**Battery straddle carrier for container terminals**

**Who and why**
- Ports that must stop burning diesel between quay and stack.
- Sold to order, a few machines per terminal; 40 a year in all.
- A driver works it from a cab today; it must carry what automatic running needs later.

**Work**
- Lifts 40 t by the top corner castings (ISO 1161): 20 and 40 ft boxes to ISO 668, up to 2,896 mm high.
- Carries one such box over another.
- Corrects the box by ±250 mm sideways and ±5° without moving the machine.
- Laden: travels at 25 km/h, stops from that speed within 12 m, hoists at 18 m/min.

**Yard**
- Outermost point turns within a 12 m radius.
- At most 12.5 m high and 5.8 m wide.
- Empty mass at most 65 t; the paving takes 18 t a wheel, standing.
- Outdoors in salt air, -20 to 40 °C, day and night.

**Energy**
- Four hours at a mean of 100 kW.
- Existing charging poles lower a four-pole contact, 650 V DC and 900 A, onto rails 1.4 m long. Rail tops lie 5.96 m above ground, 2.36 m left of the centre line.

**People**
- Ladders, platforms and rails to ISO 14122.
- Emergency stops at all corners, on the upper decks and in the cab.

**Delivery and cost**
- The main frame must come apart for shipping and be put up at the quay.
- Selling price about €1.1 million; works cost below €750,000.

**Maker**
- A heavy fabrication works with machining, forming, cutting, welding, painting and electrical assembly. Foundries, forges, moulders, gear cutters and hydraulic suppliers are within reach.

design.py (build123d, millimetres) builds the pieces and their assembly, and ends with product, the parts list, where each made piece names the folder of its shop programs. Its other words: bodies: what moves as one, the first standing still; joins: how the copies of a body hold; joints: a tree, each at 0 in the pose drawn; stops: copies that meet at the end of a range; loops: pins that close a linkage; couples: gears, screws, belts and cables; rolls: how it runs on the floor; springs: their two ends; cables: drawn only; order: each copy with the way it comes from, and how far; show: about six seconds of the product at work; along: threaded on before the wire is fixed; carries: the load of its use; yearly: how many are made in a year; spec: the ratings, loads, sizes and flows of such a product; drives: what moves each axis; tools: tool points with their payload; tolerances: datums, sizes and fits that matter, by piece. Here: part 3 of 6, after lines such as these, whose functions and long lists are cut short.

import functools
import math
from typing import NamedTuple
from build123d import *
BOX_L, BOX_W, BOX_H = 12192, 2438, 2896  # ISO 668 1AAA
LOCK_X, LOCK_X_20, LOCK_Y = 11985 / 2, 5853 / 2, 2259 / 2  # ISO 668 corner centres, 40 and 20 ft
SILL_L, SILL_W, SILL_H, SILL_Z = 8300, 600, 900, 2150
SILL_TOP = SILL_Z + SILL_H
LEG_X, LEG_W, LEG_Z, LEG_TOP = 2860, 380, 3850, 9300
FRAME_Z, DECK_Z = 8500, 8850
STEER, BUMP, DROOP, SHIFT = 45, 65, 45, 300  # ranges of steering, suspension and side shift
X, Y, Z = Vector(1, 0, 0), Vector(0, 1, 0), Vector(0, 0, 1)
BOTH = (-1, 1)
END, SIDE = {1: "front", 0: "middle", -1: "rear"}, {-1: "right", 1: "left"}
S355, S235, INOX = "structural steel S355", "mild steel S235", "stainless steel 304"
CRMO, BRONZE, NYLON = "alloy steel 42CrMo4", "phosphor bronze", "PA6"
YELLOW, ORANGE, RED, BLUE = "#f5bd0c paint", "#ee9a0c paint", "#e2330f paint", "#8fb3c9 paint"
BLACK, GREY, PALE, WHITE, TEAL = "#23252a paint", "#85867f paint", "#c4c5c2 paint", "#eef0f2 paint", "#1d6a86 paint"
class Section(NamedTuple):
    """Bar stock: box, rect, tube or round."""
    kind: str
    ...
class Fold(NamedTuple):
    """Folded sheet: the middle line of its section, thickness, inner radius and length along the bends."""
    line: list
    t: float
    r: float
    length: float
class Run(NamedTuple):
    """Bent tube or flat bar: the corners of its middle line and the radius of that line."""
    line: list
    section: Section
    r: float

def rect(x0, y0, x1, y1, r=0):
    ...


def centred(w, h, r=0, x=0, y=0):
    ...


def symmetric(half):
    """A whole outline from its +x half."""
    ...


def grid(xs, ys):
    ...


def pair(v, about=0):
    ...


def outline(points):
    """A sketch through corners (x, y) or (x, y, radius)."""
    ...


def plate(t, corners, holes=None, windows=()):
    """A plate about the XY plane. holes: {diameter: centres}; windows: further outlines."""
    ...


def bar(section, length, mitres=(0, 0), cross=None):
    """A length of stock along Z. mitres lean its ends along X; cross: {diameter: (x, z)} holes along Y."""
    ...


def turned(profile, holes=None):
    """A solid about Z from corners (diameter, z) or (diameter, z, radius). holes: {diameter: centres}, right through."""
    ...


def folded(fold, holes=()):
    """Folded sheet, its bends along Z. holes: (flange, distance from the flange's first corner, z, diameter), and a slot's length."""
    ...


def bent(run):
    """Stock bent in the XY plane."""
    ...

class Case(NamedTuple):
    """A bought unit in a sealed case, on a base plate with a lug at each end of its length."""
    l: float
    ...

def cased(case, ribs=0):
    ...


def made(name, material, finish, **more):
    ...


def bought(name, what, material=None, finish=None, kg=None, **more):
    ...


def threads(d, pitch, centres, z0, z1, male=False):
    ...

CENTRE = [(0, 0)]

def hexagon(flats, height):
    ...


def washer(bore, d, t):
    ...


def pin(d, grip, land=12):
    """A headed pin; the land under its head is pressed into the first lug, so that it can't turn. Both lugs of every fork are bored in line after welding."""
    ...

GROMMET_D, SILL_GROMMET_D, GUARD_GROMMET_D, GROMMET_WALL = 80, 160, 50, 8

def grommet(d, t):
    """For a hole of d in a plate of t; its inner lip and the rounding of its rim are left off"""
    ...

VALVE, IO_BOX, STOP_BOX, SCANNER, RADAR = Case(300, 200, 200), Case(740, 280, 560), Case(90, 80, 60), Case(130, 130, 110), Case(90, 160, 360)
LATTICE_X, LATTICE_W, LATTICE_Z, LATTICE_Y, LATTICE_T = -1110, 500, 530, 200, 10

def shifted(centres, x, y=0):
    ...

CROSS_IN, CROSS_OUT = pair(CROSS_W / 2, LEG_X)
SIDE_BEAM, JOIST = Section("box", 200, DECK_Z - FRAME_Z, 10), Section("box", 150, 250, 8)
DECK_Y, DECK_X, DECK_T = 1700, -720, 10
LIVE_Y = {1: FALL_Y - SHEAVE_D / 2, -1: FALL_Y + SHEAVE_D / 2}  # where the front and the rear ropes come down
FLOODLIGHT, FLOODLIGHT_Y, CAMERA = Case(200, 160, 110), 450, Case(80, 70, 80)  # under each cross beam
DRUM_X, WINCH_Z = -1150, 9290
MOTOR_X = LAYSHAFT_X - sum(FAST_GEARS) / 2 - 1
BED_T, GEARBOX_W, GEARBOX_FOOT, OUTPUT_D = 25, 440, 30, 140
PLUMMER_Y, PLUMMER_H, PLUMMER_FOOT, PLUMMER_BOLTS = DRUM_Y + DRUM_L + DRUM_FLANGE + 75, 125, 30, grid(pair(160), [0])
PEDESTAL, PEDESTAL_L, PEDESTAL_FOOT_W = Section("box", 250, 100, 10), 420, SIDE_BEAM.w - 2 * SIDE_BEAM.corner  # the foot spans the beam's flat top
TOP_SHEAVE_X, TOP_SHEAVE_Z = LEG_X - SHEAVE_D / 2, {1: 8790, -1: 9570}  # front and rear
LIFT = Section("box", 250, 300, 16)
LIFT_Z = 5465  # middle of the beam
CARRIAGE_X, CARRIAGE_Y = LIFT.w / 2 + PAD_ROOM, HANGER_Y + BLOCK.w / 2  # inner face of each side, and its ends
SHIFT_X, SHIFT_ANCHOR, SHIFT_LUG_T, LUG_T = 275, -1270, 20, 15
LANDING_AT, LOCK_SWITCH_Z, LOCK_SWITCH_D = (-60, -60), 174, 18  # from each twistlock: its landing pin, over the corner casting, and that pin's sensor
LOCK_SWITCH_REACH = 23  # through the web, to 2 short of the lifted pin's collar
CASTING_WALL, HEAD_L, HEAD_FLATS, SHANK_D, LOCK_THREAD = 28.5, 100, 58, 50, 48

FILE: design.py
@bought("Landing sensor", "flush inductive proximity sensor M18 x 1, 5 mm range, 24 V, lock nut, M12 plug", INOX, "stainless steel", 0.08,
        threads=threads(LOCK_SWITCH_D, 1, CENTRE, 0, -LOCK_SWITCH_REACH, male=True))
def make_landing_sensor():
    with BuildPart() as part:
        add(turned([(0, -LOCK_SWITCH_REACH), (LOCK_SWITCH_D, -LOCK_SWITCH_REACH), (LOCK_SWITCH_D, 40), (14, 45), (14, 70), (0, 70)]))
        add(hexagon(24, 4))
    return part.part


# ---------------------------------------------------------------- folding cable arm
LINK, LINK_L, LINK_END = Section("box", 80, 60, 4), 3500, 50
LINK_X, LINK_TOP, LINK_LOW, LINK_SEAT = 2590, 8410, 5230, 100
LINK_PITCH = LINK.h + 6.5
LINK_POST, LINK_POST_Y = Section("box", 140, 140, 6), -CARRIAGE_Y - SHIFT - 105
UPPER_Y = -680
LOWER_Y = UPPER_Y - LINK_PITCH
ELBOW = Vector(LINK_X - math.sqrt(LINK_L**2 - ((LINK_TOP - LINK_LOW) / 2) ** 2), 0, (LINK_TOP + LINK_LOW) / 2)
LINK_BUSH = [(30, -3), (52, -3), (52, 0), (40.08, 0), (40.08, LINK.h + 1), (38, LINK.h + 3), (30, LINK.h + 3)]
LINK_GAP = LINK.h + 7
LINK_PIN, ELBOW_PIN = pin(30, LINK_GAP + 2 * LUG_T), pin(30, 2 * LINK_PITCH - 0.5)


@made("Folding arm link", S355, "#8a5f1c paint")
def make_folding_arm_link():
    return bar(LINK, LINK_L + 2 * LINK_END, cross={40: grid([0], (LINK_END, LINK_END + LINK_L))})


@made("Link bush", BRONZE, "bronze")
def make_link_bush():
    return turned(LINK_BUSH)


@made("Upper link lug", S355, BLACK)
def make_upper_link_lug():
    reach, rise = CROSS_IN - LINK_X, FRAME_Z - LINK_TOP
    return plate(LUG_T, [(-50, -50, 40), (40, -50, 30), (reach, rise), (reach, rise + 220), (-50, 50, 40)], {30: CENTRE})


@made("Lower link lug", S355, BLACK)
def make_lower_link_lug():
    return plate(LUG_T, symmetric([(65, -LINK_SEAT), (50, 50, 35)]), {30: CENTRE})


@made("Link bracket", S355, BLACK)
def make_link_bracket():
    """Reaches round the carriage's way."""
    root, near, far = LINK_POST.w / 2 + 15, LINK_X - LEG_X + 70, LINK_X - LEG_X - 70
    clear, tip = LINK_POST_Y + 80, LOWER_Y + 65
    return plate(20, [(root, clear - 160), (root, clear), (near, clear, 10), (near, tip), (far, tip), (far, clear - 100, 40)])


@made("Link bracket post", S355, BLACK)
def make_link_bracket_post():
    return bar(LINK_POST, LIFT_Z - LIFT.h / 2 - LINK_LOW + LINK_SEAT)


@made("Link pin", CRMO, "zinc steel")
def make_link_pin():
    return turned(LINK_PIN)


@made("Elbow pin", CRMO, "zinc steel")
def make_elbow_pin():
    return turned(ELBOW_PIN)


# ---------------------------------------------------------------- the load
@bought("Container", "ISO 668 1AAA freight container, 40 ft high cube, empty", "steel", "#6b2f2c paint", 3900, prop=True)
def make_container():
    """Its origin is the middle of the plane of its top corner castings."""
    casting, pitch, waves = (178, 162, 118), 278, 42  # ISO 1161
    wall = [(pitch * (k - waves / 2) + x, BOX_W / 2 - y) for k in range(waves) for x, y in ((35, 8), (103, 44), (175, 44), (243, 8))]
    side = [(30 - BOX_L / 2, BOX_W / 2 - 8), *wall, (BOX_L / 2 - 30, BOX_W / 2 - 8)]
    with BuildPart() as part:
        extrude(Plane.XY.offset(180 - BOX_H) * outline([*[(x, -y) for x, y in side], *reversed(side)]), BOX_H - 270)
        for z, height in ((20 - BOX_H, 160), (-90, 60)):
            extrude(Plane.XY.offset(z) * outline(centred(BOX_L - 10, BOX_W - 6)), height)
        with BuildSketch(Plane.XY.offset(-30)):
            with GridLocations(pitch, 0, waves - 2, 1):
                Rectangle(pitch - 70, BOX_W - 300)
        extrude(amount=20)
        with BuildSketch():
            with GridLocations(BOX_L - casting[0], BOX_W - casting[1], 2, 2):
                Rectangle(*casting[:2])
        extrude(amount=-BOX_H)
        extrude(Plane.XY.offset(170 - BOX_H) * outline(centred(BOX_L - 400, BOX_W - 110)), BOX_H - 215, mode=Mode.SUBTRACT)
        with BuildSketch():
            with GridLocations(2 * LOCK_X, 2 * LOCK_Y, 2, 2):
                SlotOverall(124.5, 63.5)
        extrude(amount=-CASTING_WALL, mode=Mode.SUBTRACT)
        with BuildSketch(Plane.XY.offset(-CASTING_WALL)):
            with GridLocations(2 * LOCK_X, 2 * LOCK_Y, 2, 2):
                Rectangle(130, 120)
        extrude(amount=-72, mode=Mode.SUBTRACT)
    return part.part


# ---------------------------------------------------------------- battery housings
HOUSING_X = {-1: -490, 1: -50}  # middle of the near and the far one
HOUSING_L, HOUSING_FLAT, HOUSING_BACK, HOUSING_FRONT, HOUSING_BEVEL, HOUSING_TOP = 4220, 3160, 1765, 2450, 140, 9977
SKIN, SHELF_T, DOOR_FRAME_T, GASKET_T = 3, 10, 8, 3
HOUSING_Z = DECK_Z + SHELF_T
HOUSING_H = HOUSING_TOP - HOUSING_Z
OUTRIGGERS = (-2000, -1000, 0, 1000, 2000)
PACK, PACKS, PACK_Y = Case(900, 500, 900), (-1500, -500, 500, 1500), 2040
HOUSING_BOLTS, HOUSING_FEET, HOUSING_WAYS = (-1400, 1400), (HOUSING_BACK - 35, HOUSING_FRONT - 40), grid((-200, -350), [2400])
EARTH_UP, EARTH_ALONG, EARTH_IN = 200, -250, 50  # bonding bolts: up each door frame, and in the floor beside it
HOUSING_WALL = Fold([(DECK_Y + 5, SKIN / 2), (HOUSING_BACK, SKIN / 2), (HOUSING_BACK, HOUSING_H)], SKIN, 5, HOUSING_L - 2 * SKIN)
HOUSING_END = Fold([(HOUSING_FLAT / 2 + 0.5, HOUSING_FRONT - 2), ((HOUSING_L - SKIN) / 2, HOUSING_FRONT - HOUSING_BEVEL), ((HOUSING_L - SKIN) / 2, HOUSING_BACK - SKIN / 2)], SKIN, 5, HOUSING_H)


def door_screws(width, height):
    """Round the edge of one of the two doors in a frame of that size, about the door's middle."""
    x, y = width / 4 - 50, height / 2 - 70
    return grid((*pair(x), *pair(round(x / 3))), pair(y)) + grid(pair(x), pair(round(y / 3)))


def door_frame(width, height, kerb=0):
    """kerb: the blank height under its doors."""
    doors = grid(pair(width / 4), [kerb / 2])
    return plate(DOOR_FRAME_T, centred(width, height), {8: [p for at in doors for p in shifted(door_screws(width, height - kerb), *at)] + [(0, EARTH_UP - height / 2)]},
                 [centred(width / 2 - 150, height - kerb - 190, 30, *at) for at in doors])


def door(width, height):
    return plate(SKIN, centred(width / 2 - 50, height - 90, 15), {9: door_screws(width, height)})


def door_gasket(width, height):
    """Drawn as the screws squeeze it."""
    return plate(GASKET_T, centred(width / 2 - 50, height - 90, 15), {9: door_screws(width, height)}, [centred(width / 2 - 150, height - 190, 30)])


@made("Outrigger", S355, BLACK)
def make_outrigger():
    return plate(12, [(DECK_Y, FRAME_Z + 25), (HOUSING_FRONT - 20, DECK_Z - 60), (HOUSING_FRONT - 20, DECK_Z), (DECK_Y, DECK_Z)])


def housing_plan(back):
    return symmetric([(HOUSING_L / 2 + 5, back), (HOUSING_L / 2 + 5, HOUSING_FRONT - HOUSING_BEVEL + 8), (HOUSING_FLAT / 2, HOUSING_FRONT + 8)])


@made("Battery shelf", S355, BLACK)
def make_battery_shelf():
    return plate(SHELF_T, housing_plan(DECK_Y), {10: [p for x in PACKS for p in shifted(PACK.holes, x, PACK_Y)] + grid(HOUSING_BOLTS, HOUSING_FEET),
                                                 8: [(-EARTH_ALONG, HOUSING_FRONT - EARTH_IN)], GROMMET_D: HOUSING_WAYS})


@bought("Battery pack", "liquid-cooled lithium-ion battery 650 V 80 Ah with BMS protection, thermistors, fuse and contactor, IP67", "aluminium", "aluminium", 480)
def make_battery_pack():
    return cased(PACK, 6)


@made("Housing back", INOX, PALE)
def make_housing_back():
    return folded(HOUSING_WALL, [(0, HOUSING_FEET[0] - HOUSING_WALL.line[0][0], x, 12) for x in HOUSING_BOLTS])


@made("Housing end", INOX, GREY)
def make_housing_end():
    return folded(HOUSING_END)


@made("Housing door frame", INOX, GREY)
def make_housing_door_frame():
    return door_frame(HOUSING_FLAT, HOUSING_H)


@made("Housing foot", INOX, GREY)
def make_housing_foot():
    return plate(DOOR_FRAME_T, rect(-60, HOUSING_FEET[1] - 30, 60, HOUSING_FRONT - DOOR_FRAME_T), {12: [(0, HOUSING_FEET[1])]})


@made("Housing roof", INOX, PALE)
def make_housing_roof():
    return plate(SKIN, housing_plan(HOUSING_BACK - 8))


@made("Housing panel", INOX, GREY)
def make_housing_panel():
    return door(HOUSING_FLAT, HOUSING_H)


@bought("Housing gasket", "self-adhesive closed-cell EPDM foam strip 50 x 4.5, joined to a frame 1530 x 1027", "foam", "black rubber", 0.2)
def make_housing_gasket():
    return door_gasket(HOUSING_FLAT, HOUSING_H)


@made("Roof seam strip", INOX, GREY)
def make_roof_seam_strip():
    return plate(SKIN, rect(-30, HOUSING_BACK, 30, HOUSING_FRONT))


SIGN_H = 720


@made("Name board", "aluminium 5052-H32", WHITE)
def make_name_board():
    return plate(2, centred(1440, SIGN_H, 10))


@made("Number board", "aluminium 5052-H32", WHITE)
def make_number_board():
    return plate(2, centred(1070, SIGN_H - 60, 10))


# ---------------------------------------------------------------- inverter cabinet
CABINET_X, CABINET_L, CABINET_W, CABINET_H, CABINET_PLATE = 550, 2300, 1440, 1220, 12
DECK_TOP = DECK_Z + DECK_T
CABINET_Z, CABINET_KERB = DECK_TOP + GASKET_T, 230
CABINET_END = Fold([(CABINET_L / 2 + 60, SKIN / 2), ((CABINET_L - SKIN) / 2, SKIN / 2), ((CABINET_L - SKIN) / 2, CABINET_H)], SKIN, 5, CABINET_W - 2 * DOOR_FRAME_T)
CABINET_BOLTS = grid(pair(CABINET_L / 2 + 35), pair(550))
INVERTER, INVERTERS, INVERTER_Z = Case(480, 270, 230), [310 * k for k in range(-3, 4)], 850
DC_BOX, CONVERTER, CONTROLLER, LV_BATTERY = Case(560, 300, 260), Case(300, 220, 130), Case(260, 200, 60), Case(520, 280, 240)
DC_BOX_AT, CONVERTER_AT, CONTROLLERS_AT, BOARD_AT = (-600, 330), (100, 330), {"Vehicle controller": (-700, 850), "Safety controller": (230, 850)}, (500, 850)
FUSE_BOX, FUSE_BOX_AT = Case(300, 200, 100), (-200, 850)
MANIFOLD, MANIFOLD_Z = Case(2100, 80, 70), 330
LV_BATTERIES = grid((20, 650), [1490])  # in the open air, on the deck's left side
ISOLATOR, ISOLATOR_AT = Case(160, 120, 140), (0, 1240)  # in the control batteries' plus lead
CONTACTOR, CONTACTORS_AT = Case(100, 80, 90), grid((680, 930), [850])  # the stop circuit's two, in series
HOIST_BRAKE_AT, PARKING_BRAKE_AT = grid((680, 930), [620])  # below them, one for the hoist brakes and one for the parking brakes
ALL_CONTACTORS = [*CONTACTORS_AT, HOIST_BRAKE_AT, PARKING_BRAKE_AT]
RADIATOR, RESISTOR, RADIATOR_X, RESISTOR_AT = Case(1300, 320, 900), Case(700, 380, 520), 1950, (1500, 1300)  # a way of 630 is left between radiator and cross beam
CHILLER, CHILLER_AT = Case(500, 460, 600), (2250, 1340)
DOME, DOME_AT = Case(130, 130, 60), (-1030, -450)
DECK_EARTHS = [*grid([CABINET_X + EARTH_ALONG], pair(CABINET_W / 2 - EARTH_IN)), (CABINET_X + DC_BOX_AT[0] - 200, 450)]

DECK_HOLES = {"fans": (RADIATOR_X, 0), "coolant": (RADIATOR_X, -160), "resistor": (RESISTOR_AT[0] - 480, RESISTOR_AT[1]), "chiller": CHILLER_AT,
              "battery": (335, 1250), **{SIDE[s]: (CROSS_IN - 70, s * LIVE_Y[-1]) for s in BOTH}}
DECK_WAYS, TRANSIT_T, TRANSIT_BOLTS = {s: (CABINET_X + 50, s * 160) for s in BOTH}, 10, grid((-1000, 0, 1000), pair(120))
WINCH_DECK_T, WINCH_DECK_HOLES = 6, {"motor": (MOTOR_X - 520, GEARBOX_W / 2 + 300), "signal": (MOTOR_X - 520, 120)}
DUCT_W, DUCT_H, DUCT_X, DRUM_GUARD_H, DRUM_GUARD_T = 290, 235, DRUM_X + 365, 820, 4
GUARD_FOOT_T, GUARD_FOOT_HOLE, DRUM_GUARD_X = 8, 20, {1: DUCT_X, -1: DRUM_X - 350}
ROPE_GUARD = Fold(symmetric([(DUCT_W / 2, 0), (DUCT_W / 2, DUCT_H)]), SKIN, 5, 1750)
ROPE_GUARDS = grid(pair(ROPE_GUARD.length / 2 + 1, (CROSS_IN + DUCT_X + 1) / 2), pair(LIVE_Y[1]))
ROPE_GUARD_BOLTS = grid(pair(700), pair((DUCT_W + SKIN) / 2 + GUARD_FOOT_HOLE))
DRUM_GUARD_Y, DRUM_GUARD_L, DRUM_GUARD_FEET = 937, 1194, {1: (540, 1260), -1: (405, 1125)}  # from the gearbox to past the drum's outer flange
DRUM_GUARD_BOLTS = {end: grid([x + end * (DRUM_GUARD_T / 2 + GUARD_FOOT_HOLE)], DRUM_GUARD_FEET[end]) for end, x in DRUM_GUARD_X.items()}
DRUM_GUARD_FRONT, DRUM_GUARD_BACK = (Fold([(x, 0), (x, DRUM_GUARD_H), (DRUM_X, DRUM_GUARD_H)], DRUM_GUARD_T, 6, DRUM_GUARD_L) for x in DRUM_GUARD_X.values())
REAR_GUARD_X, REAR_GUARD_W, REAR_GUARD_H = (5 - CROSS_IN, DRUM_GUARD_X[-1] - 6), 230, 990
REAR_GUARD_TOP = Fold([(REAR_GUARD_X[1], DRUM_GUARD_H - 15), (-TOP_SHEAVE_X + 200, REAR_GUARD_H), (REAR_GUARD_X[0], REAR_GUARD_H)], SKIN, 5, REAR_GUARD_W)
REAR_GUARD_FEET = (-2450, -1750)
REAR_GUARD_BOLTS = {s: grid(REAR_GUARD_FEET, [LIVE_Y[-1] + s * (REAR_GUARD_W / 2 + SKIN + GUARD_FOOT_HOLE)]) for s in BOTH}
GUARD_STEP, GUARD_STEP_L = Section("box", 150, 60, 4), 400
DECK_STOP_Y, DECK_STOP_Z = {1: -1130, -1: -120}, 9750  # on the front and the rear cross beam
BOARD_L, BOARD_W, BOARD_T, STANDOFF_H = 120, 100, 1.6, 10
BOARD_PLUGS = {f"J{k}": at for k, at in enumerate(grid(pair(50), (30, 10, -10, -30)), 1)}
BOARD_HOLES = grid(pair(BOARD_L / 2 - 6), pair(BOARD_W / 2 - 6))


@made("Deck", S235, BLACK)
def make_deck():
    tapped = shifted(CABINET_BOLTS, CABINET_X) + shifted(RESISTOR.holes, *RESISTOR_AT) + shifted(CHILLER.holes, *CHILLER_AT) + [(RADIATOR_X + y, x) for x, y in RADIATOR.holes]
    for holes, places in ((LV_BATTERY.holes, LV_BATTERIES), (ISOLATOR.holes, [ISOLATOR_AT]), (TRANSIT_BOLTS, DECK_WAYS.values()), (ROPE_GUARD_BOLTS, ROPE_GUARDS)):
        tapped += [p for at in places for p in shifted(holes, *at)]
    edge, back = DECK_Y - 20, TOP_SHEAVE_X - 520
    notches = [p for y in pair(LIVE_Y[1]) for p in ((CROSS_IN, y - 85), (back, y - 85, 20), (back, y + 85, 20), (CROSS_IN, y + 85))]  # for the front sheaves
    return plate(DECK_T, [(DECK_X, -edge), (CROSS_IN, -edge), *notches, (CROSS_IN, edge), (DECK_X, edge)], {10: tapped, 8: DECK_EARTHS, GROMMET_D: DECK_HOLES.values()},
                 [centred(2000, 200, 40, *at) for at in DECK_WAYS.values()])


@made("Winch deck", S235, BLACK)
def make_winch_deck():
    """Floors the bay on each side of the winch, for work on brakes, ropes and anchors."""
    edge = DECK_Y - SIDE_BEAM.w + 40
    notch = shifted(symmetric([(PEDESTAL_L / 2 + 10, edge), (PEDESTAL_L / 2 + 10, PLUMMER_Y - PEDESTAL_FOOT_W / 2 - 10)]), DRUM_X)  # round the pedestal's foot and its weld
    return plate(WINCH_DECK_T, [(-CROSS_IN, 1), (-2265, 1), (-2265, 335), (DECK_X - 1, 335), (DECK_X - 1, edge), *notch, (-CROSS_IN, edge)],
                 {10: [p for s in BOTH for p in DRUM_GUARD_BOLTS[s] + REAR_GUARD_BOLTS[s]], GROMMET_D: WINCH_DECK_HOLES.values()})


@made("Rope guard", S235, YELLOW)
def make_rope_guard():
    """Two in a row shut in a front rope and its sheave, and are the step up to the cross beam."""
    return folded(ROPE_GUARD)


@made("Guard foot", S235, YELLOW)
def make_guard_foot():
    return plate(GUARD_FOOT_T, symmetric([(60, -GUARD_FOOT_HOLE), (60, 16, 8)]), {12: CENTRE})


@made("Drum guard front", S235, YELLOW)
def make_drum_guard_front():
    """The front rope leaves through its slot, into the rope guard."""
    return folded(DRUM_GUARD_FRONT, [(0, 181, 0, 50, 2 * (DRUM_GUARD_Y - LIVE_Y[1]) + 250)])


def drum_guard_back(side):
    return folded(DRUM_GUARD_BACK, [(0, 746, side * (DRUM_GUARD_Y - LIVE_Y[-1]), 50, REAR_GUARD_W - 10)])


@made("Drum guard back", S235, YELLOW)
def make_drum_guard_back():
    """The rear rope leaves through its slot, into the rear rope guard."""
    return drum_guard_back(1)


@made("Right drum guard back", S235, YELLOW)
def make_right_drum_guard_back():
    return drum_guard_back(-1)


@made("Drum guard end", S235, YELLOW)
def make_drum_guard_end():
    """Its slot goes down over the drum's journal and pedestal."""
    front, back = DRUM_GUARD_X.values()
    slot = shifted(symmetric([(220, 0), (220, 320), (130, 320), (130, 564)]), DRUM_X)
    return plate(DRUM_GUARD_T, [(back, 0), (back, DRUM_GUARD_H, 8), (front, DRUM_GUARD_H, 8), (front, 0), *slot][::-1])


@made("Rear rope guard top", S235, BLACK)
def make_rear_rope_guard_top():
    return folded(REAR_GUARD_TOP)


@made("Rear rope guard side", S235, BLACK)
def make_rear_rope_guard_side():
    """Two of them and the top shut in a rear rope and its sheave, from the drum guard to the cross beam and down to the floor."""
    return plate(SKIN, [*grid(REAR_GUARD_X, [0]), *REAR_GUARD_TOP.line])


@made("Drum guard step", S235, YELLOW)
def make_drum_guard_step():
    return bar(GUARD_STEP, GUARD_STEP_L)


@made("Stop bracket", S235, YELLOW)
def make_stop_bracket():
    return plate(10, symmetric([(95, LEG_TOP), (95, DECK_STOP_Z + 60, 20)]), {10: shifted(STOP_BOX.holes, 0, DECK_STOP_Z)})


def transit(side):
    """Shuts a way in the deck, and grips each cable that rises through it."""
    x0, y0 = DECK_WAYS[side]
    with BuildPart() as part:
        add(plate(TRANSIT_T, centred(2060, 280, 20), {12: TRANSIT_BOLTS}))
        for x, y, d in RISERS:
            if abs(x - x0) < 1000 and abs(y - y0) < 100:
                with Locations((x - x0, y - y0)):
                    Hole(d / 2 + 0.2)
    return part.part


@bought("Motor cable transit", "split multi-cable entry plate with EPDM inserts for motor cables and hoses, IP66", "aluminium", BLACK, 9)
def make_motor_cable_transit():
    return transit(-1)


@bought("Supply cable transit", "split multi-cable entry plate with EPDM inserts for supply and control cables, IP66", "aluminium", BLACK, 9)
def make_supply_cable_transit():
    return transit(1)


@bought("Cabinet base gasket", "self-adhesive closed-cell EPDM foam strip 4.5 thick, joined to a frame 2420 x 1450", "foam", "black rubber", 0.25)
def make_cabinet_base_gasket():
    return plate(GASKET_T, centred(CABINET_L + 120, CABINET_W + 10), {12: CABINET_BOLTS}, [centred(CABINET_L - 20, CABINET_W - 40)])


@bought("Cabinet gasket", "self-adhesive closed-cell EPDM foam strip 50 x 4.5, joined to a frame 1100 x 900", "foam", "black rubber", 0.15)
def make_cabinet_gasket():
    return door_gasket(CABINET_L, CABINET_H - CABINET_KERB)


@made("Cabinet door frame", INOX, PALE)
def make_cabinet_door_frame():
    return door_frame(CABINET_L, CABINET_H, CABINET_KERB)


HANDLE_H, HANDLE_UP, SEAM_STRIP = 260, 230, Section("rect", 40, 5)


@made("Panel handle", INOX, BLACK)
def make_panel_handle():
    return plate(12, symmetric([(HANDLE_H / 2 - 25, 50, 12), (HANDLE_H / 2 - 25, 0), (HANDLE_H / 2, 0), (HANDLE_H / 2, 75, 30)]))


@made("Cabinet seam strip", INOX, BLACK)
def make_cabinet_seam_strip():
    return bar(SEAM_STRIP, CABINET_H - CABINET_KERB)


@made("Cabinet panel", INOX, PALE)
def make_cabinet_panel():
    """The cabinet is sealed: the coolant takes its heat away, and no battery stands in it."""
    return door(CABINET_L, CABINET_H - CABINET_KERB)


@made("Cabinet end", INOX, PALE)
def make_cabinet_end():
    return folded(CABINET_END, [(0, CABINET_END.line[0][0] - x, y, 12) for x, y in CABINET_BOLTS if x > 0])


@made("Cabinet roof", INOX, PALE)
def make_cabinet_roof():
    return plate(SKIN, centred(CABINET_L + 20, CABINET_W + 30, 10), {11: shifted(DOME.holes, *DOME_AT), 30: [DOME_AT]})


@made("Mounting plate", S235, PALE)
def make_mounting_plate():
    tapped = [(x + b, INVERTER_Z + a) for x in INVERTERS for a, b in INVERTER.holes] + shifted(DC_BOX.holes, *DC_BOX_AT) + shifted(CONVERTER.holes, *CONVERTER_AT)
    tapped += [p for case, places in ((CONTROLLER, CONTROLLERS_AT.values()), (CONTACTOR, ALL_CONTACTORS), (FUSE_BOX, [FUSE_BOX_AT]), (MANIFOLD, [(0, MANIFOLD_Z)]))
               for at in places for p in shifted(case.holes, *at)]
    return plate(CABINET_PLATE, rect(SKIN - CABINET_L / 2, 160, CABINET_L / 2 - SKIN, CABINET_H - 70), {10: tapped, 4: shifted(BOARD_HOLES, *BOARD_AT)})


@bought("Inverter", "liquid-cooled motor inverter 650 V DC, 300 A, 450 A peak, timed safe stop 1 with safe torque off, brake relay with torque proving, CAN", "aluminium", "aluminium", 28)
def make_inverter():
    return cased(INVERTER, 8)


def switch_handle(case):
    """A rotary handle on the lid of its case, with the eye for a padlock."""
    with BuildPart() as part:
        add(turned([(0, case.h), (80, case.h), (80, case.h + 12), (0, case.h + 12)]))
        add(Rot(90, 0, 0) * plate(18, symmetric([(50, case.h + 12), (50, case.h + 35, 8)]), {9: [(32, case.h + 24)]}))
    return part.part


DC_LINK = "DC link distribution 650 V 1000 A: padlockable two-pole battery disconnector, main contactors, precharge, fuses, brake chopper, insulation monitor"


@bought("DC link box", DC_LINK, "steel", ORANGE, 55)
def make_dc_link_box():
    return cased(DC_BOX)


@bought("DC disconnector handle", DC_LINK, "pa6", "red plastic", 0.1)
def make_dc_disconnector_handle():
    return switch_handle(DC_BOX)


BATTERY_ISOLATOR = "padlockable isolator switch 24 V 400 A with an auxiliary contact that opens first, IP67"


@bought("Isolator box", BATTERY_ISOLATOR, "aluminium", GREY, 2)
def make_isolator_box():
    return cased(ISOLATOR)


@bought("Isolator handle", BATTERY_ISOLATOR, "pa6", "red plastic", 0.1)
def make_isolator_handle():
    return switch_handle(ISOLATOR)


@bought("DC converter", "liquid-cooled DC converter 650 V to 24 V 7.5 kW with fused outputs", "aluminium", "aluminium", 14)
def make_dc_converter():
    return cased(CONVERTER, 8)


@bought("Vehicle controller", "vehicle and steering controller 24 V, three CAN buses, IP67", "aluminium", BLACK, 2.5)
def make_vehicle_controller():
    return cased(CONTROLLER, 6)


@bought("Safety controller", "two-channel safety controller 24 V, IP67", "aluminium", YELLOW, 2.5)
def make_safety_controller():
    return cased(CONTROLLER, 6)


@bought("Brake contactor", "sealed DC safety contactor 24 V 60 A with mirror contact and varistor, coil 5 W", "PA6", "black plastic", 0.6)
def make_brake_contactor():
    return cased(CONTACTOR)


@bought("Fuse box", "power distribution box 24 V 200 A: 24 fused outputs to 50 A, return bar, through terminals for CAN and signal cores", "PA6", "black plastic", 3.5)
def make_fuse_box():
    return cased(FUSE_BOX, 4)


@bought("Coolant manifold", "twin-bore coolant manifold, flow and return, with eight pairs of throttled dry-break couplings and a bleed valve", "aluminium", "aluminium", 16)
def make_coolant_manifold():
    return cased(MANIFOLD)


@bought("Control battery", "valve-regulated lead-acid battery 12 V 220 Ah with terminal fuse, in a lidded outdoor box with 40 cm2 each of low and high vents", "PP", "black plastic", 64)
def make_control_battery():
    with BuildPart() as part:
        add(cased(LV_BATTERY, 6))
        with Locations(*[(x, 0, z) for x, z in grid(pair(LV_BATTERY.l / 2), (50, LV_BATTERY.h - 35))]):
            Box(20, 200, 10, mode=Mode.SUBTRACT)
    return part.part


@bought("Radiator", "coolant radiator with pump and two fans 24 V 900 W", "aluminium", BLACK, 120)
def make_radiator():
    return cased(RADIATOR, 14)


@bought("Battery chiller", "battery thermal unit 650 V 15 A: 10 kW chiller, 9 kW heater with cut-out, pump and fan, CAN, IP67", "aluminium", GREY, 70)
def make_battery_chiller():
    return cased(CHILLER, 8)


@bought("Brake resistor", "brake resistor 650 V 2 ohm 200 kW for 10 s in a louvred case", INOX, "stainless steel", 85)
def make_brake_resistor():
    return cased(RESISTOR, 10)


@bought("Antenna dome", "satellite and radio antenna 24 V", "ASA", "white plastic", 1.5, threads=threads(10, 1.5, DOME.holes, 0, DOME.lug))
def make_antenna_dome():
    with BuildPart() as part:
        add(Pos(0, 0, DOME.lug / 2) * plate(DOME.lug, centred(DOME.l + 80, DOME.w, 12), {10: DOME.holes}))
        add(turned([(0, DOME.lug), (70, DOME.lug), (70, 180), (170, 200), (140, 440, 55), (0, 440)]))
    return part.part


@made("Stop relay board", "FR4", "green")
def make_stop_relay_board():
    with BuildPart() as part:
        with BuildSketch():
            Rectangle(BOARD_L, BOARD_W)
            with Locations(*BOARD_HOLES):
                Circle(4.3 / 2, mode=Mode.SUBTRACT)
        extrude(amount=BOARD_T)
    return part.part


@bought("Board spacer", "spacer sleeve 4.3 x 8 x 10", "brass", "brass", 0.003)
def make_board_spacer():
    return turned(washer(4.3, 8, STANDOFF_H))


@bought("Board screw", "ISO4762 M4x20")
def make_board_screw():
    with BuildPart() as part:
        add(turned([(0, -20), (4, -20), (4, 0), (7, 0), (7, 4), (0, 4)]))
        add(Pos(0, 0, 1.8) * hexagon(3, 3), mode=Mode.SUBTRACT)
    return part.part


# ---------------------------------------------------------------- cab
CAB_X, CAB_Y, CAB_W, CAB_T, CAB_FLOOR_T, GLASS_T = 4345, -900, 1400, 4, 12, 6
CAB_SILL, CAB_WAIST, CAB_CROWN = (705, 7790), (915, 9080), (700, 9570)  # half length and height
CAB_RAKE = Vector(CAB_WAIST[0] - CAB_SILL[0], 0, CAB_WAIST[1] - CAB_SILL[1])
CAB_ROOF = Fold(symmetric([(CAB_WAIST[0] - 3, CAB_WAIST[1] + 1), (CAB_CROWN[0] - 2, CAB_CROWN[1] - 2)]), CAB_T, 30, CAB_W - 2 * CAB_T)
CAB_ARM, CAB_ARM_Z, CAB_ARM_L, CAB_BOLTS = Section("box", 300, 100, 8), 9340, 2040, (-480, -160, 160, 480)
CRUSH_TUBE, CAB_STRIP, CAB_STRIP_T, CAB_SHIM = Section("tube", 30, wall=6), (1200, 120, 15), 16, 10
BEARER, BEARERS, PORCH_W, CAB_SHELF = Section("box", 80, 60, 4), (-1020, -130, 130, 670), 760, -1130
PORCH_X, PORCH_T = (CAB_SHELF - 110, BEARERS[-1] + 60), 6
AIRCON, AIRCON_AT = Case(260, 240, 850), (-1005, -530)  # at the outer corner, beside the driver's view into the portal
FLOOR_WINDOWS, FLOOR_WINDOW, FLOOR_GLASS_T = pair(410), (430, 1200), 24  # the front twistlocks are seen through them, at 20 and at 40 ft
SEAT_BOLTS, SEAT_X, COLUMN_X, TURNTABLE_H = grid(pair(125), (-510, 250)), 150, -430, 40
DOOR_W, DOOR_H, DOOR_RIM, DOOR_TRACK_T, DOOR_TRAVEL = 1380, 1396, 30, 36, 660  # over the door's frame
DOOR_Z = CAB_SILL[1] + DOOR_H / 2
WIPER_UP, WIPER_BOLTS, WIPER_SWEEP = CAB_RAKE.length - 26, grid(pair(85), [0]), 38
CAB_LAMP_Y, CAB_VENT_X = -400, 420
# Fresh air comes through the roof vent into the air unit under the ceiling, and leaves by a flap in the floor. The refrigerant hoses pass under the floor
AIR_UNIT, AIR_STRIP_T, AIR_INLET, AIR_OUTLET_AT, AIR_HOSE_HOLES = Case(700, 400, 160), 12, (300, 120), (0, 520), [(-790, -600), (-560, -660)]


def side_window(inset):
    rake = CAB_RAKE.X / CAB_RAKE.Z
    return symmetric([(CAB_SILL[0] - inset * (1 - rake), CAB_SILL[1] + inset, 60), (CAB_WAIST[0] - inset * (1 + rake), CAB_WAIST[1] - inset, 60)])


def end_window(inset):
    return rect(inset - CAB_W / 2, inset, CAB_W / 2 - inset, CAB_RAKE.length - inset, 60)


@made("Cab side", S235, WHITE)
def make_cab_side():
    return plate(CAB_T, symmetric([CAB_SILL, CAB_WAIST, (*CAB_CROWN, 34)]), {18: grid(CAB_BOLTS, [CAB_ARM_Z])}, [side_window(75)])


@made("Cab door side", S235, WHITE)
def make_cab_door_side():
    openings = [centred(620, DOOR_H - 2 * DOOR_RIM, 30, -330, DOOR_Z), centred(540, DOOR_H - 140, 40, 350, DOOR_Z)]
    return plate(CAB_T, symmetric([CAB_SILL, CAB_WAIST, (*CAB_CROWN, 34)]), {18: grid(CAB_BOLTS, [CAB_ARM_Z])}, openings)


@made("Cab end", S235, WHITE)
def make_cab_end():
    return plate(CAB_T, rect(CAB_T - CAB_W / 2, 0, CAB_W / 2 - CAB_T, CAB_RAKE.length - 1), {8: shifted(WIPER_BOLTS, 0, WIPER_UP)}, [end_window(75)])


@made("Cab roof", S235, WHITE)
def make_cab_roof():
    return folded(CAB_ROOF, [(1, CAB_ROOF.line[1][0] - CAB_VENT_X, 0, *AIR_INLET[::-1])])


@made("Cab floor", S235, BLACK)
def make_cab_floor():
    tapped = SEAT_BOLTS + [(AIRCON_AT[0], AIRCON_AT[1] + a) for a, _ in AIRCON.holes] + [(0, CAB_LAMP_Y + a) for a, _ in FLOODLIGHT.holes]
    return plate(CAB_FLOOR_T, rect(CAB_SHELF, -CAB_W / 2, CAB_SILL[0] + 10, CAB_W / 2), {10: tapped, GUARD_GROMMET_D: CENTRE + AIR_HOSE_HOLES, GROMMET_D: [AIR_OUTLET_AT]},
                 [centred(*FLOOR_WINDOW, 40, x) for x in FLOOR_WINDOWS])


@bought("Floor pane", "walk-on laminated safety glass 3 x 8 mm, cut to size", "glass", "#16302a clear glass", 35)
def make_floor_pane():
    return plate(FLOOR_GLASS_T, centred(FLOOR_WINDOW[0] + 50, FLOOR_WINDOW[1] + 50, 40))


@made("Cab hanger strip", S235, WHITE)
def make_cab_hanger_strip():
    return plate(CAB_STRIP_T, centred(*CAB_STRIP), {16: grid(CAB_BOLTS, [0])})


@made("Cab shim", S235, "zinc steel")
def make_cab_shim():
    """Fills the room that the cab needs to go in between its arms; its thickness is picked to suit."""
    return plate(CAB_SHIM, centred(*CAB_STRIP), {22: grid(CAB_BOLTS, [0])})


@bought("Side pane", "laminated safety glass 6 mm, green tint, cut to size", "glass", "#16302a clear glass", 27)
def make_side_pane():
    return plate(GLASS_T, side_window(50))


@bought("End pane", "laminated safety glass 6 mm, green tint, heated, cut to size", "glass", "#16302a clear glass", 23)
def make_end_pane():
    return plate(GLASS_T, end_window(50))


@bought("Door side pane", "laminated safety glass 6 mm, green tint, 590 x 1306", "glass", "#16302a clear glass", 11.5)
def make_door_side_pane():
    return plate(GLASS_T, centred(590, DOOR_H - 90, 40))


CAB_DOOR = "glazed sliding cab door in a bonded track frame, with seals and a latch that holds it shut or open"


@bought("Door track", CAB_DOOR, "aluminium", BLACK, 11)
def make_door_track():
    with BuildPart() as part:
        add(plate(DOOR_TRACK_T, centred(DOOR_W, DOOR_H), windows=[centred(DOOR_W - 2 * DOOR_RIM, DOOR_H - 2 * DOOR_RIM)]))
        Box(DOOR_W - 40, DOOR_H - 39.6, 16.4, mode=Mode.SUBTRACT)
    return part.part


@bought("Sliding door", CAB_DOOR, "glass", "#16302a clear glass", 22)
def make_sliding_door():
    width = DOOR_W - 40 - DOOR_TRAVEL
    with BuildPart() as part:
        Box(width, DOOR_H - 40, 16)
        with Locations((45 - width / 2, 0, 0)):
            Box(30, 200, DOOR_TRACK_T - 2)  # handle
    return part.part


WIPER = "screen wiper 24 V 40 W: worm gear motor with park switch, arm, blade and washer jet"


@bought("Wiper motor", WIPER, "aluminium", BLACK, 1.2)
def make_wiper_motor():
    with BuildPart() as part:
        add(Pos(0, 0, 2.5) * plate(5, centred(200, 44, 8), {9: WIPER_BOLTS}))
        extrude(outline(centred(130, 44, 12)), 45)
        with Locations((0, 0, 45)):
            Hole(6.05, 30)
    return part.part


@bought("Wiper arm", WIPER, "steel", BLACK, 0.6)
def make_wiper_arm():
    with BuildPart() as part:
        add(turned([(0, 15), (12, 15), (12, 48), (0, 48)]))
        add(Pos(0, 0, 51) * plate(6, rect(-8, -640, 8, 12, 4)))
        extrude(Plane.XY.offset(GLASS_T + 0.5) * outline(centred(8, 650, y=-630)), 20)
        extrude(Plane.XY.offset(GLASS_T + 20) * outline(centred(8, 20, y=-630)), 23)
    return part.part


@bought("Roof vent", "low bonded roof ventilator with rain baffle", "ASA", "white plastic", 1.2)
def make_roof_vent():
    with BuildPart() as part:
        extrude(outline(centred(300, 500, 40)), 30)
        with BuildSketch(Plane.XY.offset(30)):
            with GridLocations(60, 0, 4, 1):
                Rectangle(30, 420)
        extrude(amount=-4, mode=Mode.SUBTRACT)
        with BuildSketch():
            SlotOverall(*AIR_INLET, rotation=90)
        extrude(amount=23, mode=Mode.SUBTRACT)
        with Locations((0, 0, 16)):  # the air comes in at both long sides, over a kerb
            Box(300, AIR_INLET[0], 14, mode=Mode.SUBTRACT)
    return part.part


@bought("Cab air unit", "ceiling unit of a split cab air conditioner: fresh air filter, blower 24 V 150 W, evaporator, heater 24 V 1.3 kW with thermostat and cut-out", "ABS", "grey plastic", 14)
def make_cab_air_unit():
    with BuildPart() as part:
        add(cased(AIR_UNIT, 8))
        with BuildSketch():  # its inlet's collar seals on the roof
            SlotOverall(AIR_INLET[0] + 30, AIR_INLET[1] + 30)
        extrude(amount=-AIR_STRIP_T)
        with BuildSketch():
            SlotOverall(*AIR_INLET)
        extrude(amount=AIR_UNIT.h - 8, both=True, mode=Mode.SUBTRACT)  # filter, blower and coils lie in this passage
    return part.part


@made("Air unit strip", S235, WHITE)
def make_air_unit_strip():
    return plate(AIR_STRIP_T, centred(AIR_UNIT.w + 40, 60, 8), {10: [(x, 0) for _, x in AIR_UNIT.holes[:2]]})


@bought("Air outlet", "push-in air outlet with non-return flap for an 80 mm hole", "rubber EPDM", "black rubber", 0.06)
def make_air_outlet():
    return grommet(GROMMET_D, CAB_FLOOR_T)  # its flap is left out


@made("Window bar", S235, WHITE)
def make_window_bar():
    return plate(4, centred(1480, 30, 5))


STATION = ("rotating driver's station 24 V: turntable with a locking brake, air-sprung seat, joystick consoles, emergency stop button, "
           "steer-by-wire column with feel motor and double sensor, pedals and camera monitor")


@bought("Seat turntable", STATION, "steel", BLACK, 28)
def make_seat_turntable():
    with BuildPart() as part:
        add(Pos(0, 0, 5) * plate(10, rect(-155, -540, 155, 280, 20), {11: SEAT_BOLTS}))
        add(turned([(100.2, 10), (300, 10), (300, TURNTABLE_H), (100.2, TURNTABLE_H)]))
    return part.part


def steering_column():
    foot = TURNTABLE_H + 40
    with BuildPart() as part:
        add(Pos(COLUMN_X, 0, 0) * turned([(0, foot), (70, foot), (70, 420), (110, 440), (110, 680), (0, 680)]))
        with Locations(Location((COLUMN_X, 0, 660), (0, 20, 0))):
            add(turned([(0, 0), (50, 0), (50, 110), (0, 110)]))
            with Locations((0, 0, 100)):
                Box(320, 36, 12)
                Torus(165, 15)
            with Locations((-115, 0, -15)):
                Box(150, 240, 30)  # monitor
        with Locations((COLUMN_X - 40, 0, foot + 20)):
            Box(40, 340, 20)
        with Locations(*[Location((COLUMN_X - 100, y, foot + 70), (0, 40, 0)) for y in pair(130)]):
            Box(170, 80, 12)
    return part.part


@bought("Seat", STATION, "steel", "#2b2e33 plastic", 83)
def make_seat():
    with BuildPart() as part:
        add(turned([(0, 11), (100, 11), (100, TURNTABLE_H), (280, TURNTABLE_H), (280, TURNTABLE_H + 40), (0, TURNTABLE_H + 40)]))
        extrude(Plane.XY.offset(TURNTABLE_H + 5) * outline(rect(COLUMN_X - 45, -45, 0, 45)), 35)
        extrude(Plane.XY.offset(TURNTABLE_H + 20) * outline(centred(280, 280, 30, SEAT_X - 30)), 250)
        add(Pos(SEAT_X, 0, 0) * Rot(90, 0, 0) * plate(340, [(-240, 300, 20), (200, 300, 30), (320, 1100, 40), (220, 1100, 40), (100, 430, 60), (-240, 440, 50)]))
        with Locations(*[(SEAT_X, y, 400) for y in pair(215)]):
            Box(340, 100, 180)
        add(steering_column())
    return part.part


@bought("Air conditioner", "compressor and condenser unit of a split cab air conditioner 24 V 1.5 kW", "steel", "#45484c paint", 45)
def make_air_conditioner():
    return cased(AIRCON, 10)


@made("Cab arm", S355, YELLOW)
def make_cab_arm():
    return bar(CAB_ARM, CAB_ARM_L, (0, 45), {CRUSH_TUBE.w + 0.2: [(0, CAB_X - CROSS_OUT + x) for x in CAB_BOLTS]})


@made("Cab arm spacer", S355, YELLOW)
def make_cab_arm_spacer():
    return bar(CRUSH_TUBE, CAB_ARM.h)


@made("Cab arm gusset", S355, ORANGE)
def make_cab_arm_gusset():
    return plate(20, [(0, 0), (0, -650), (40, -650), (520, -40), (520, 0)])


@made("Cab bearer", S235, BLACK)
def make_cab_bearer():
    return bar(BEARER, CAB_W + PORCH_W)


@made("Porch floor", S235, BLACK)
def make_porch_floor():
    return plate(PORCH_T, rect(PORCH_X[0], 0, PORCH_X[1], PORCH_W))


# ---------------------------------------------------------------- charging contact
CHARGE_Y, CHARGE_Z, CHARGE_X, CHARGE_L, CHARGE_H, CHARGE_W = 2360, 5610, 5270, 1680, 350, 410
CHARGE_ARM, STRUT, STRUT_ANGLE, STRUT_X = Section("box", 150, 100, 5), Section("box", 80, 80, 4), 24, 4980
LEG_OUT = LEG_X + LEG_W / 2
CHARGE_RAILS, CHARGE_WAY = Case(1400, 260, 300), 130
CHARGE_HOOD = Fold(symmetric([(CHARGE_W / 2, CHARGE_H), (CHARGE_W / 2, SKIN / 2)]), SKIN, 5, CHARGE_L)


@made("Charging arm", S355, BLACK)
def make_charging_arm():
    return bar(CHARGE_ARM, CHARGE_X + CHARGE_L / 2 + SKIN - LEG_OUT, cross={10: [(0, CHARGE_X - LEG_OUT + x) for x, _ in CHARGE_RAILS.holes]})


@made("Charging strut", S355, BLACK)
def make_charging_strut():
    return bar(STRUT, (STRUT_X - LEG_OUT) / math.cos(math.radians(STRUT_ANGLE)), (STRUT_ANGLE, STRUT_ANGLE))


@made("Strut shoe", S355, BLACK)
def make_strut_shoe():
    return plate(12, centred(110, 110))


@made("Charging hood", INOX, WHITE)
def make_charging_hood():
    return folded(CHARGE_HOOD, [(1, CHARGE_W / 2, x, 12) for x, _ in CHARGE_RAILS.holes] + [(1, 60, x, 20) for x in pair(CHARGE_L / 2 - 60)])


@made("Charging hood end", INOX, WHITE)
def make_charging_hood_end():
    return plate(SKIN, rect(-CHARGE_W / 2 - 10, 0, CHARGE_W / 2 + 10, CHARGE_H + 40, 10), {SILL_GROMMET_D: [(0, CHARGE_WAY)]})


@bought("Charging contact", "four-pole contact rail set for a charging pantograph, 650 V 900 A", "copper", "#d8d8d4 plastic", 45)
def make_charging_contact():
    return cased(CHARGE_RAILS, 2)


# ---------------------------------------------------------------- ladders, platforms and rails
STILE, RUNG, RUNG_L, RUNG_PITCH = Section("box", 60, 40, 3), Section("box", 35, 35, 2), 440, 280
STILE_Y = (RUNG_L + STILE.h) / 2
HANDRAIL, KNEE_RAIL, RAIL_H, RAIL_BEND = Section("tube", 42.4, wall=3.2), Section("tube", 33.7, wall=2.6), 1080, 110
RAIL_SPANS = {"Short": 550, "Landing": 700, "Middle": 1100, "Wide": 1240, "Long": 1600}
LANDING_RAIL_H = 1400
POST, TOWER_POST, TOE_BEAM = Section("box", 100, 100, 4), Section("box", 70, 70, 4), Section("box", 60, 150, 4)
WINCH_RAIL_L, WINCH_TOP_RAIL_L, WINCH_SIDE_RAIL_L, WINCH_KNEE = 2300, 3310, 510, 620  # over the rear cross beam, and from there to the left battery housing
WINCH_POST_Y, TOE_BOARD, TOE_BOARD_L = 1065, Section("rect", 6, 100), 630
GATE_Y, GATE_Z, GATE_H, GATE_OFF, GATE_T = -1530, 470, 630, 40, 30  # between the main ladder's well and the deck
PORCH_BEAM, SHELF_RAIL_AT, LADDER_RAIL_Z = Section("box", 60, 180, 5), (-1010, 285), 9755
STEP_X, STEP_Z, STEP_POSTS, TREAD_T = (260, 1580), 3520, (790, 1490), 8
STEP_LADDER_X, STEP_LADDER_Z = 1150, 380
LADDER_OFF = 185  # middle of the rungs from a wall: the toe room of ISO 14122-4
KICK_T, KICK_H, BRACKET_H = 6, 760, 150
LADDER_X, LADDER_Y, LADDER_LEAN, LADDER_HALF = 1480, -2130, 9, 3350
LADDER_UP = Vector(math.sin(math.radians(LADDER_LEAN)), 0, math.cos(math.radians(LADDER_LEAN)))
HOOPS, CAGE_BAR = (2050, 3500, 4960), Section("rect", 6, 70)
CAGE_HALF = [(STILE_Y + STILE.h / 2 + 3, -30), (STILE_Y + STILE.h / 2 + 3, 60), (340, 137), (340, 540), (140, 740)]
CAGE_HOOP = Run(symmetric(CAGE_HALF), CAGE_BAR, 30)
LANDING_X, LANDING_IN = (1700, 2480), -1480
LANDING_L, DECK_RAILS = LANDING_X[1] - LANDING_X[0] + TOE_BEAM.w, (1460, 2310)
LANDING_OUT = LADDER_Y - STILE_Y - STILE.h / 2
TOWER_X, TOWER_Z, TOWER_W = 3435, 10150, 700
TOWER_Y = CAB_W / 2 + CAB_SHIM + CAB_ARM.h + TOWER_POST.w / 2
SERVICE_X, SERVICE_Y, SERVICE_Z = 4220, 2000, 4080
GRAB_LOOP = Run([(0, 0), (0, 1020), (280, 1020), (280, 520), (60, 520)], HANDRAIL, 90)
SERVICE_RAIL = Run([(4030, SERVICE_Z + TREAD_T), (4030, 5250), (4300, 5250), (5070, 3450), (5070, SILL_TOP)], KNEE_RAIL, RAIL_BEND)
TAG_READER = Case(280, 280, 130)


def tread(width, length, lip):
    """Its walking face lies on y = 0, and its lips point up or down."""
    return Fold(symmetric([((width - TREAD_T) / 2, lip), ((width - TREAD_T) / 2, -TREAD_T / 2)]), TREAD_T, 1.5 * TREAD_T, length)


def hoop(kind, height=RAIL_H):
    return Run(symmetric([(RAIL_SPANS[kind] / 2, 0), (RAIL_SPANS[kind] / 2, height)]), HANDRAIL, RAIL_BEND)


STEP_TREAD, TOWER_TREAD, SERVICE_TREAD = tread(SILL_W, STEP_X[1] - STEP_X[0], -100), tread(TOWER_W, 2 * TOWER_Y + 90, -80), tread(560, 760, 130)
SHORT_RAIL, MIDDLE_RAIL, LONG_RAIL, LANDING_RAIL = hoop("Short"), hoop("Middle"), hoop("Long"), hoop("Landing", LANDING_RAIL_H)
WIDE_RAIL, LADDER_SIDE_RAIL = hoop("Wide"), hoop("Wide", 750)


@made("Rung", S235, YELLOW)
def make_rung():
    return bar(RUNG, RUNG_L)


@made("Step ladder stile", S235, YELLOW)
def make_step_ladder_stile():
    return bar(STILE, STEP_Z + 20 - STEP_LADDER_Z)


@made("Lower stile", S235, YELLOW)
def make_lower_stile():
    return bar(STILE, LADDER_HALF, (LADDER_LEAN, 0))


@made("Upper stile", S235, YELLOW)
def make_upper_stile():
    return bar(STILE, LADDER_HALF)


@made("Short stile", S235, YELLOW)
def make_short_stile():
    return bar(STILE, 2500)


@made("Cage hoop", S235, YELLOW)
def make_cage_hoop():
    return bent(CAGE_HOOP)


@made("Cage strip", S235, YELLOW)
def make_cage_strip():
    return bar(CAGE_BAR, HOOPS[-1] - HOOPS[0] + CAGE_BAR.h)


@made("Short handrail", S235, YELLOW)
def make_short_handrail():
    return bent(SHORT_RAIL)


@made("Middle handrail", S235, YELLOW)
def make_middle_handrail():
    return bent(MIDDLE_RAIL)


@made("Long handrail", S235, YELLOW)
def make_long_handrail():
    return bent(LONG_RAIL)


@made("Landing handrail", S235, YELLOW)
def make_landing_handrail():
    return bent(LANDING_RAIL)


KNEE_BAR = Section("rect", 40, 8)


@made("Short knee bar", S235, YELLOW)
def make_short_knee_bar():
    return bar(KNEE_BAR, RAIL_SPANS["Short"] - HANDRAIL.w)


@made("Middle knee bar", S235, YELLOW)
def make_middle_knee_bar():
    return bar(KNEE_BAR, RAIL_SPANS["Middle"] - HANDRAIL.w)


@made("Long knee bar", S235, YELLOW)
def make_long_knee_bar():
    return bar(KNEE_BAR, RAIL_SPANS["Long"] - HANDRAIL.w)


@made("Landing knee bar", S235, YELLOW)
def make_landing_knee_bar():
    return bar(KNEE_BAR, RAIL_SPANS["Landing"] - HANDRAIL.w)


@made("Ladder kick plate", S235, ORANGE)
def make_ladder_kick_plate():
    return plate(KICK_T, centred(RUNG_L + 2 * STILE.h + 30, KICK_H, 10))


@made("Ladder bracket", S235, YELLOW)
def make_ladder_bracket():
    return plate(TREAD_T, symmetric([(BRACKET_H / 2, KICK_T), (BRACKET_H / 3, LADDER_OFF + 15, 10)]))


@made("Ladder top step", S235, YELLOW)
def make_ladder_top_step():
    return plate(TREAD_T, rect(-RUNG_L / 2, -50, RUNG_L / 2, LADDER_OFF + STILE.w / 2))


@made("Grab loop", S235, YELLOW)
def make_grab_loop():
    return bent(GRAB_LOOP)


@made("Service handrail", S235, YELLOW)
def make_service_handrail():
    return bent(SERVICE_RAIL)


@made("Sill platform", S235, YELLOW)
def make_sill_platform():
    return folded(STEP_TREAD)


@made("Platform post", S235, YELLOW)
def make_platform_post():
    return bar(POST, STEP_Z - TREAD_T - SILL_TOP)


@made("Platform brace", S235, YELLOW)
def make_platform_brace():
    reach = STEP_POSTS[0] - POST.w / 2 - STEP_X[0]
    return plate(8, [(0, 0), (-reach, 0), (-reach, -110), (0, -400)], windows=[[(-40, -110, 10), (-330, -110, 10), (-40, -300, 10)]])


@made("Tower floor", S235, YELLOW)
def make_tower_floor():
    return folded(TOWER_TREAD)


@made("Tower post", S235, YELLOW)
def make_tower_post():
    return bar(TOWER_POST, TOWER_Z - TREAD_T - CAB_ARM_Z + CAB_ARM.w / 2)


@made("Winch rail post", S235, BLACK)
def make_winch_rail_post():
    return bar(TOWER_POST, RAIL_H + STILE.w / 2)


@made("Winch rail", S235, BLACK)
def make_winch_rail():
    return bar(STILE, WINCH_RAIL_L)


@made("Winch top rail", S235, BLACK)
def make_winch_top_rail():
    return bar(STILE, WINCH_TOP_RAIL_L)


@made("Winch side rail", S235, BLACK)
def make_winch_side_rail():
    return bar(STILE, WINCH_SIDE_RAIL_L)


@made("Toe board", S235, BLACK)
def make_toe_board():
    return bar(TOE_BOARD, TOE_BOARD_L)


@made("Gate post", S235, YELLOW)
def make_gate_post():
    return bar(TOWER_POST, GATE_Z + GATE_H + 30 - TOE_BEAM.h)


GATE = "self-closing safety gate to ISO 14122-3 with top and knee rail, on a weld-on spring hinge"


@bought("Gate hinge", GATE, "steel", YELLOW, 3.5)
def make_gate_hinge():
    with BuildPart() as part:
        extrude(Plane.XY.offset(-10.2) * outline(rect(-27, -GATE_OFF, 27, 8 - GATE_OFF)), GATE_H + 20.4)
        with Locations((0, 0, -5.2), (0, 0, GATE_H + 5.2)):
            add(plate(10, rect(-27, -GATE_OFF, 27, 60), {16.2: CENTRE}))
        extrude(Plane.XY.offset(-1) * outline(rect(-27, 30, -GATE_T / 2, 60)), 30)  # the stop for the open gate
    return part.part


@bought("Gate leaf", GATE, "steel", YELLOW, 6.5)
def make_gate_leaf():
    """Opens onto the deck only: its striker lies against the far post."""
    reach = LANDING_X[1] - LANDING_X[0] + 25
    with BuildPart() as part:
        add(turned([(0, -10), (16, -10), (16, 0), (40, 0), (40, GATE_H), (16, GATE_H), (16, GATE_H + 10), (0, GATE_H + 10)]))
        bays = [rect(GATE_T, z + GATE_T, reach - GATE_T, z + (GATE_H - GATE_T) / 2, 20) for z in (0, (GATE_H - GATE_T) / 2)]
        add(Rot(90, 0, 0) * plate(GATE_T, [(0, 0), (reach, 0, 50), (reach, GATE_H, 50), (0, GATE_H)], windows=bays))
        extrude(Plane.XY.offset(GATE_H / 2 - 40) * outline(rect(reach - GATE_T, -GATE_OFF, reach, 0)), 80)
    return part.part


@made("Wide handrail", S235, YELLOW)
def make_wide_handrail():
    return bent(WIDE_RAIL)


@made("Wide knee bar", S235, YELLOW)
def make_wide_knee_bar():
    return bar(KNEE_BAR, RAIL_SPANS["Wide"] - HANDRAIL.w)


@made("Cab ladder stile", S235, YELLOW)
def make_cab_ladder_stile():
    return bar(STILE, LEG_TOP + RAIL_H + 50 - CAB_SILL[1])


@made("Ladder side rail", S235, YELLOW)
def make_ladder_side_rail():
    """Carries the porch's rail on up beside the cab ladder, to a rail's height over its top step."""
    return bent(LADDER_SIDE_RAIL)


@made("Porch edge beam", S235, BLACK)
def make_porch_edge_beam():
    """Welded across the ends of all four bearers; it carries the porch's rail, and is its toe board."""
    return bar(PORCH_BEAM, PORCH_X[1] - PORCH_X[0])

@made("Rail foot", S235, BLACK)
def make_rail_foot():
    return plate(CAB_FLOOR_T - PORCH_T, centred(80, 100, 10))


@made("Service platform", S235, ORANGE)
def make_service_platform():
    return folded(SERVICE_TREAD)


@made("Service post", S235, YELLOW)
def make_service_post():
    return bar(POST, SERVICE_Z - SILL_TOP)


@made("Landing side beam", S235, ORANGE)
def make_landing_side_beam():
    return bar(TOE_BEAM, LANDING_IN - LANDING_OUT)


@made("Landing front beam", S235, ORANGE)
def make_landing_front_beam():
    return bar(TOE_BEAM, LANDING_L)


@made("Lattice side", S355, YELLOW)
def make_lattice_side():
    half, rise = LATTICE_W / 2 - 50, 330
    windows = [[(s * half, z - rise + 35, 8), (-s * (half - 45), z, 8), (s * half, z + rise - 35, 8)] for s, z in zip((-1, 1, -1), (LATTICE_Z + 260 + rise * k for k in (1, 2, 3)))]
    windows += [[(half, z, 8), (half, z + s * (rise - 45), 8), (60 - half, z, 8)] for s, z in ((1, LATTICE_Z + 270), (-1, LATTICE_Z + 250 + 4 * rise))]
    return plate(LATTICE_T, rect(-LATTICE_W / 2, LATTICE_Z, LATTICE_W / 2, SILL_Z), windows=[*windows, rect(-half, LATTICE_Z + 90, half, LATTICE_Z + 230, 8)])


@made("Lattice floor", S355, YELLOW)
def make_lattice_floor():
    return plate(LATTICE_T, centred(LATTICE_W, 2 * LATTICE_Y + 30), {10: TAG_READER.holes, 40: CENTRE})


@bought("Transponder reader", "ground transponder reader 24 V 10 W, CAN", "PA6", "black plastic", 9)
def make_transponder_reader():
    return cased(TAG_READER)


# ---------------------------------------------------------------- putting it together
PLACES, BODIES, JOINS, GROUPS = {}, {"frame": []}, [], []
JOINTS, LOOPS, COUPLES, STOPS, SPRINGS, DRIVES, WHEELS = [], [], [], [], [], [], []
CLEAR = 3000  # far enough to be clear of a sub-assembly
UP, DOWN = Z * CLEAR, Z * -CLEAR


def listing(value):
    return value if isinstance(value, list) else [value]


def join(kind, these, those):
    JOINS.extend([a, b, kind] for a in listing(these) for b in listing(those))
